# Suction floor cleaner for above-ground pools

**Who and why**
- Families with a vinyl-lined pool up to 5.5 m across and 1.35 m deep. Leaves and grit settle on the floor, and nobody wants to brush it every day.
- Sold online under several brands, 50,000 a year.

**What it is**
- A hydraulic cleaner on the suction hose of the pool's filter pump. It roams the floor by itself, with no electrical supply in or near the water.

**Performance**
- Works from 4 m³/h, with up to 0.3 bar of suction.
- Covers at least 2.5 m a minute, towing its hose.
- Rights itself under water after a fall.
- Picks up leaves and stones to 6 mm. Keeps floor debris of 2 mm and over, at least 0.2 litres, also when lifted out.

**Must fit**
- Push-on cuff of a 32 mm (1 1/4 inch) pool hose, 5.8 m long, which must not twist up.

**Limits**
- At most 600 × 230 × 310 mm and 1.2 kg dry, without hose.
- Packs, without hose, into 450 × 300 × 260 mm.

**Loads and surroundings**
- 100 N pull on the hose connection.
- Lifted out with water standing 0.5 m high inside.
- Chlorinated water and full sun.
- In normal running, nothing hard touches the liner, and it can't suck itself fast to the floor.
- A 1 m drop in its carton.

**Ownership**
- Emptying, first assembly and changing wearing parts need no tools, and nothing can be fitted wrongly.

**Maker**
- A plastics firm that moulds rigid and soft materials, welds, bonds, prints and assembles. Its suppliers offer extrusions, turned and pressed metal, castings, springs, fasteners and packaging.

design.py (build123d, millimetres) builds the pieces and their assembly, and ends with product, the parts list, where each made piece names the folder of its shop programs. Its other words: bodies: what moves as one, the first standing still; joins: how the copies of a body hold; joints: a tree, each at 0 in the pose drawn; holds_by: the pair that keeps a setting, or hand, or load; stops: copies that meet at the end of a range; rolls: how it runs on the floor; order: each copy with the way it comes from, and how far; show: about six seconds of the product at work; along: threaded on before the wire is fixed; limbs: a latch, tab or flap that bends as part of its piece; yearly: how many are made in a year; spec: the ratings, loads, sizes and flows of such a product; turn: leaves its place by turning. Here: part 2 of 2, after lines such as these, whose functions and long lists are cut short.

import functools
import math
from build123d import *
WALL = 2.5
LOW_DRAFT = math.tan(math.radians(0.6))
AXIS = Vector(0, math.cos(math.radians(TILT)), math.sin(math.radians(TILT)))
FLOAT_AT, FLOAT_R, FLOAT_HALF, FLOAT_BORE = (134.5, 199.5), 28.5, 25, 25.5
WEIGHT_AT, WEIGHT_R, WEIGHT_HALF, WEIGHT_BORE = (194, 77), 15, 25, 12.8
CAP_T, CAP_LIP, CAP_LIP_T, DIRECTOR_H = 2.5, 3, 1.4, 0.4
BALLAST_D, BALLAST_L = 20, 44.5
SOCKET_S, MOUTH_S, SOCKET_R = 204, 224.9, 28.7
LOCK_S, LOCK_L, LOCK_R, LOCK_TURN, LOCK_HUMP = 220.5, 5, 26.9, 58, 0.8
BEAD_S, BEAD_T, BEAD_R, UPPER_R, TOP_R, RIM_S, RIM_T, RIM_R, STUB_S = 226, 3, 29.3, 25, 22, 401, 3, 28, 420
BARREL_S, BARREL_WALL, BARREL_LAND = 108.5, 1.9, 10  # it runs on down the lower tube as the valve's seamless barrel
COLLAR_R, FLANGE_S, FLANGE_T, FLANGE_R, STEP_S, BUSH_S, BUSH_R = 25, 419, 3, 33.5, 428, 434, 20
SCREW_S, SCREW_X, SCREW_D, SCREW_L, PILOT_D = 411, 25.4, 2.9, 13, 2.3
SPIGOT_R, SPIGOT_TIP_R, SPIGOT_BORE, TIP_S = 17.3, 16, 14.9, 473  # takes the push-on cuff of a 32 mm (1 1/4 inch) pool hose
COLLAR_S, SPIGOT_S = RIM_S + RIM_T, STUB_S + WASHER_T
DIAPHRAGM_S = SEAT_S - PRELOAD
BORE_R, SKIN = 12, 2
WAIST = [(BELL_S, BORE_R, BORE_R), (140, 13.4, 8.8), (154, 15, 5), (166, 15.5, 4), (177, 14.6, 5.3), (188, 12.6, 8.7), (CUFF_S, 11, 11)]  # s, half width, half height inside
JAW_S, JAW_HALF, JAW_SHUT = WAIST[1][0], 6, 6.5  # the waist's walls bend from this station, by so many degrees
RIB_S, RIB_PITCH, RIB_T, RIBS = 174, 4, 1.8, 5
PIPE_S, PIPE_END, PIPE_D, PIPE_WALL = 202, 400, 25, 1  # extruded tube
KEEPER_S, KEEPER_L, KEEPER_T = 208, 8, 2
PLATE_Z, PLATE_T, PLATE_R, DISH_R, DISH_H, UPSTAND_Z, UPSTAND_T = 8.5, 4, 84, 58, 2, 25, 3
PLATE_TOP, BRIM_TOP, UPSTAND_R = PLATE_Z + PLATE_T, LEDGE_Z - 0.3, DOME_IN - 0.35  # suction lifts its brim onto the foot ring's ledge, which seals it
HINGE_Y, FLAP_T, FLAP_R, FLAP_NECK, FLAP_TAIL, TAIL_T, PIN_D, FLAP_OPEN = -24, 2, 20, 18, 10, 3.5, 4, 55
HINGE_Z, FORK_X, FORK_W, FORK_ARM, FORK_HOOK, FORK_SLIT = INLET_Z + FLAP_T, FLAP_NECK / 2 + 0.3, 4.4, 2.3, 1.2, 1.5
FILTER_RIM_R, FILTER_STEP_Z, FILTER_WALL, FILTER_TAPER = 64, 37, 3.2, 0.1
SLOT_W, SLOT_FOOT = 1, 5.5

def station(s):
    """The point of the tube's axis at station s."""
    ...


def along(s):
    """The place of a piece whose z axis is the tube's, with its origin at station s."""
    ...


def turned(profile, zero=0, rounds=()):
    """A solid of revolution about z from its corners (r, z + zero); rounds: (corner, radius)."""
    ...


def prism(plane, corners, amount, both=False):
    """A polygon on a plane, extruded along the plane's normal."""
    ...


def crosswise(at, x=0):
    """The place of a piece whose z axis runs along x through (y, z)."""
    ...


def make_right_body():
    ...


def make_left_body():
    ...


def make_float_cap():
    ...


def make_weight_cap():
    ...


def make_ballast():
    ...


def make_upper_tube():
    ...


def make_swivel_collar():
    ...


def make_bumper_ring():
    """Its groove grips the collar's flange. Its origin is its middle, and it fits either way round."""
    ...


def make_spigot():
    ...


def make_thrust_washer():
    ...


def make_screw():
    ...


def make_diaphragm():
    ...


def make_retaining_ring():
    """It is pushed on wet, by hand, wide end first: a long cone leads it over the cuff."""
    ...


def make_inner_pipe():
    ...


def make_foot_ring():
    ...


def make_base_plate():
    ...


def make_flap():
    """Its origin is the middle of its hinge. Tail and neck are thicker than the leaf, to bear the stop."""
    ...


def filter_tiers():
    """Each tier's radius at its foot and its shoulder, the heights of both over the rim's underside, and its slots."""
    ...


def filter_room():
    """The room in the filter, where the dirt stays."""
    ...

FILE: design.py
def make_filter():
    """A stepped basket over the inlet. Its slots run out through its shoulders, so that a plain two-part mould forms them; they are short, and flare only to 1.4."""
    steps = [corner for wide, narrow, low, high, _ in filter_tiers() for corner in ((wide, low or FILTER_WALL), (narrow, high))]
    with BuildPart() as basket:
        add(turned([(0, 0), (FILTER_RIM_R, 0), (FILTER_RIM_R - 0.03, FILTER_WALL), *steps, (0, steps[-1][1])], rounds=[(4, 1), (5, 0.8), (6, 1), (8, 1)]))
        add(filter_room(), mode=Mode.SUBTRACT)
        for wide, narrow, low, high, count in filter_tiers():
            inside, flare = narrow - FILTER_WALL - 0.2, (high - low - SLOT_FOOT) * LOW_DRAFT
            slot = prism(Plane.YZ.offset(inside), [(-SLOT_W / 2, low + SLOT_FOOT), (SLOT_W / 2, low + SLOT_FOOT), (SLOT_W / 2 + flare, high + 0.5), (-SLOT_W / 2 - flare, high + 0.5)], wide - inside + 1)
            with PolarLocations(0, count, 180 / count):
                add(slot, mode=Mode.SUBTRACT)
    return basket.part


if __name__ == "__main__":
    screw = make_screw()
    assembly = Compound(children=[
        Location() * make_right_body(),  # Right body-1
        Location() * make_left_body(),  # Left body-1
        crosswise(FLOAT_AT, CAP_T - FLOAT_HALF) * make_float_cap(),  # Float cap-1
        crosswise(WEIGHT_AT, CAP_T - WEIGHT_HALF) * make_weight_cap(),  # Weight cap-1
        crosswise(WEIGHT_AT, WEIGHT_HALF - WALL - BALLAST_L) * make_ballast(),  # Ballast-1
        along(DIAPHRAGM_S) * make_diaphragm(),  # Diaphragm-1
        along(PIPE_S) * make_inner_pipe(),  # Inner pipe-1
        along(KEEPER_S) * make_retaining_ring(),  # Retaining ring-1
        along(BARREL_S) * make_upper_tube(),  # Upper tube-1
        along(STUB_S) * make_thrust_washer(),  # Thrust washer-1
        along(SPIGOT_S) * make_spigot(),  # Spigot-1
        along(COLLAR_S) * make_swivel_collar(),  # Swivel collar-1
        along(FLANGE_S + FLANGE_T / 2) * make_bumper_ring(),  # Bumper ring-1
        *[along(SCREW_S) * Location((side * SCREW_X, 0, 0), (0, side * 90, 0)) * screw for side in (1, -1)],  # Screw
        Location() * make_foot_ring(),  # Foot ring-1
        Location((0, 0, PLATE_TOP)) * make_filter(),  # Filter-1
        Location() * make_base_plate(),  # Base plate-1
        Location((0, HINGE_Y, HINGE_Z)) * make_flap(),  # Inlet flap-1
    ])

PULSES, BEAT, STRIDE = 14, 0.3, 18  # seconds and millimetres a pulse: 60 mm/s
NAVY, SKY = "#14167a plastic", "#0a9be8 plastic"
# The pool's filter pump is the only drive, through the hose: the cleaner has no motor, cable or board.
product = {
    "name": "Suction pool floor cleaner",
    "yearly": 50000,
    "pieces": {
        "Right body": {"folder": "right_body", "material": "ASA", "finish": NAVY},
        "Left body": {"folder": "left_body", "material": "ASA", "finish": NAVY},
        "Float cap": {"folder": "float_cap", "material": "ASA", "finish": NAVY},
        "Weight cap": {"folder": "weight_cap", "material": "ASA", "finish": NAVY},
        "Ballast": {"folder": "ballast", "material": "mild steel S235", "finish": "zinc steel"},
        "Diaphragm": {"folder": "diaphragm", "material": "silicone", "finish": "#dfe36a rubber"},
        "Inner pipe": {"folder": "inner_pipe", "material": "PP", "finish": "white plastic"},
        "Retaining ring": {"folder": "retaining_ring", "material": "PP", "finish": "white plastic"},
        "Upper tube": {"folder": "upper_tube", "material": "PP", "finish": NAVY},
        "Thrust washer": {"folder": "thrust_washer", "material": "HDPE", "finish": "white plastic"},
        "Spigot": {"folder": "spigot", "material": "PP", "finish": SKY},
        "Swivel collar": {"folder": "swivel_collar", "material": "PP", "finish": SKY},
        "Bumper ring": {"folder": "bumper_ring", "material": "TPU", "finish": SKY},
        "Screw": {"bought": "TAPPING 2.9x13", "material": "stainless steel 316", "finish": "stainless steel"},
        "Foot ring": {"folder": "foot_ring", "material": "TPU", "finish": SKY},
        "Filter": {"folder": "filter", "material": "PVC", "finish": "white plastic"},
        "Base plate": {"folder": "base_plate", "material": "PVC", "finish": SKY},
        "Inlet flap": {"folder": "inlet_flap", "material": "TPU", "finish": SKY},
    },
    "bodies": {"cleaner": ["Right body-1"], "spigot": ["Spigot-1"], "flap": ["Inlet flap-1"]},
    "joins": [
        ["Left body-1", "Right body-1", "glue"],  # solvent cement, as on pool pipework
        ["Float cap-1", "Right body-1", "weld"],  # ultrasonic
        ["Weight cap-1", "Right body-1", "weld"],
        ["Diaphragm-1", "Upper tube-1", "press"],
        ["Inner pipe-1", "Diaphragm-1", "press"],
        ["Retaining ring-1", "Diaphragm-1", "press"],
        ["Bumper ring-1", "Swivel collar-1", "snap"],  # stretched over the flange
        ["Filter-1", "Base plate-1", "rests"],  # in its nest, under the dome's stays
        # Each half of the body takes one lug and one clip. The upper tube's lock is a bayonet, whose detent is the snap
        *[[piece, half, "snap"] for piece in ("Upper tube-1", "Base plate-1") for half in ("Right body-1", "Left body-1")],
    ],
    "joints": [
        {"name": "swivel", "type": "hinge", "on": "cleaner", "moves": "spigot", "at": station(SPIGOT_S), "axis": AXIS},
        {"name": "flap", "type": "hinge", "on": "cleaner", "moves": "flap", "at": [0, HINGE_Y, HINGE_Z], "axis": [1, 0, 0], "range": [0, FLAP_OPEN], "holds_by": "load"},
    ],
    "stops": [{"joint": "flap", "at": at, "between": ["Inlet flap-1", "Base plate-1"]} for at in (0, FLAP_OPEN)],
    "limbs": [
        {"name": name, "of": "Diaphragm-1", "box": [[-JAW_HALF, min(side * 2, side * 14), JAW_S - DIAPHRAGM_S], [JAW_HALF, max(side * 2, side * 14), RIB_S - DIAPHRAGM_S - 1]],
         "at": [0, side * (WAIST[1][2] - SKIN), JAW_S - DIAPHRAGM_S], "axis": [side, 0, 0], "range": [0, JAW_SHUT]}
        for name, side in (("upper wall", -1), ("lower wall", 1))
    ],
    "order": [
        {"put": ["Right body-1"]},
        {"put": ["Ballast-1"], "from": [-1, 0, 0], "travel": 60},
        {"put": ["Weight cap-1", "Float cap-1"], "from": [-1, 0, 0], "travel": 20},
        {"put": ["Left body-1"], "from": [-1, 0, 0], "travel": 35},
        {"group": "valve", "steps": [
            {"put": ["Diaphragm-1"]},
            {"put": ["Inner pipe-1"], "from": AXIS, "travel": 30},
            {"put": ["Retaining ring-1"], "from": AXIS, "travel": 215}]},
        {"group": "outlet", "steps": [
            {"put": ["Upper tube-1"]},
            {"put": ["Thrust washer-1"], "from": AXIS, "travel": 15},
            {"put": ["Spigot-1"], "from": AXIS, "travel": 15},
            {"put": ["Swivel collar-1"], "from": AXIS, "travel": 80},
            {"put": ["Screw-1"], "from": [1, 0, 0], "travel": 20},
            {"put": ["Screw-2"], "from": [-1, 0, 0], "travel": 20},
            {"put": ["Bumper ring-1"], "from": AXIS, "travel": 60},
            {"put": ["@valve"], "from": -AXIS, "travel": 300}]},
        {"put": ["@outlet"], "from": AXIS, "travel": 135, "turn": {"at": station(SOCKET_S), "axis": AXIS, "angle": LOCK_TURN}},
        {"put": ["Foot ring-1"], "from": [0, 0, -1], "travel": 25},
        {"group": "base", "steps": [
            {"put": ["Base plate-1"]},
            {"put": ["Inlet flap-1"], "from": [0, 0, 1], "travel": 20},
            {"put": ["Filter-1"], "from": [0, 0, 1], "travel": 35}]},
        {"put": ["@base"], "from": [0, 0, -1], "travel": 85},
    ],
    # It has no wheels, but slides on its foot ring, a step with each pulse
    "rolls": {"along": [0, 1, 0], "wheels": []},
    "show": [
        {"move": {"flap": FLAP_OPEN}, "seconds": 0.8},
        *[step for k in range(1, PULSES + 1) for step in (
            {"move": {"upper wall": JAW_SHUT, "lower wall": JAW_SHUT, "flap": 15, "roll": STRIDE * k, "swivel": 360 * (k - 0.5) / PULSES}, "seconds": BEAT / 2},
            {"move": {"upper wall": 0, "lower wall": 0, "flap": FLAP_OPEN, "swivel": 360 * k / PULSES}, "seconds": BEAT / 2})],
        {"move": {"flap": 0}, "seconds": 0.8},
    ],
    "spec": {
        "size": [200, 525, 273],
        "grams": 945,
        "loads": [
            {"on": "Spigot-1", "newtons": 100, "way": AXIS, "at": station(TIP_S)},  # the hose's cuff is pulled off
            {"on": "Base plate-1", "newtons": 85, "way": [0, 0, -1], "at": [0, 0, PLATE_TOP]},  # lifted out, with 0.5 m of water standing on the plate
        ],
        # The 0.3 bar are suction, not pressure
        "flows": [{"of": "water", "bar": 0.3, "in": [0, 0, PLATE_TOP + DISH_H], "out": station(TIP_S - 3), "open": {"flap": FLAP_OPEN}, "bore": 8}],
    },
}
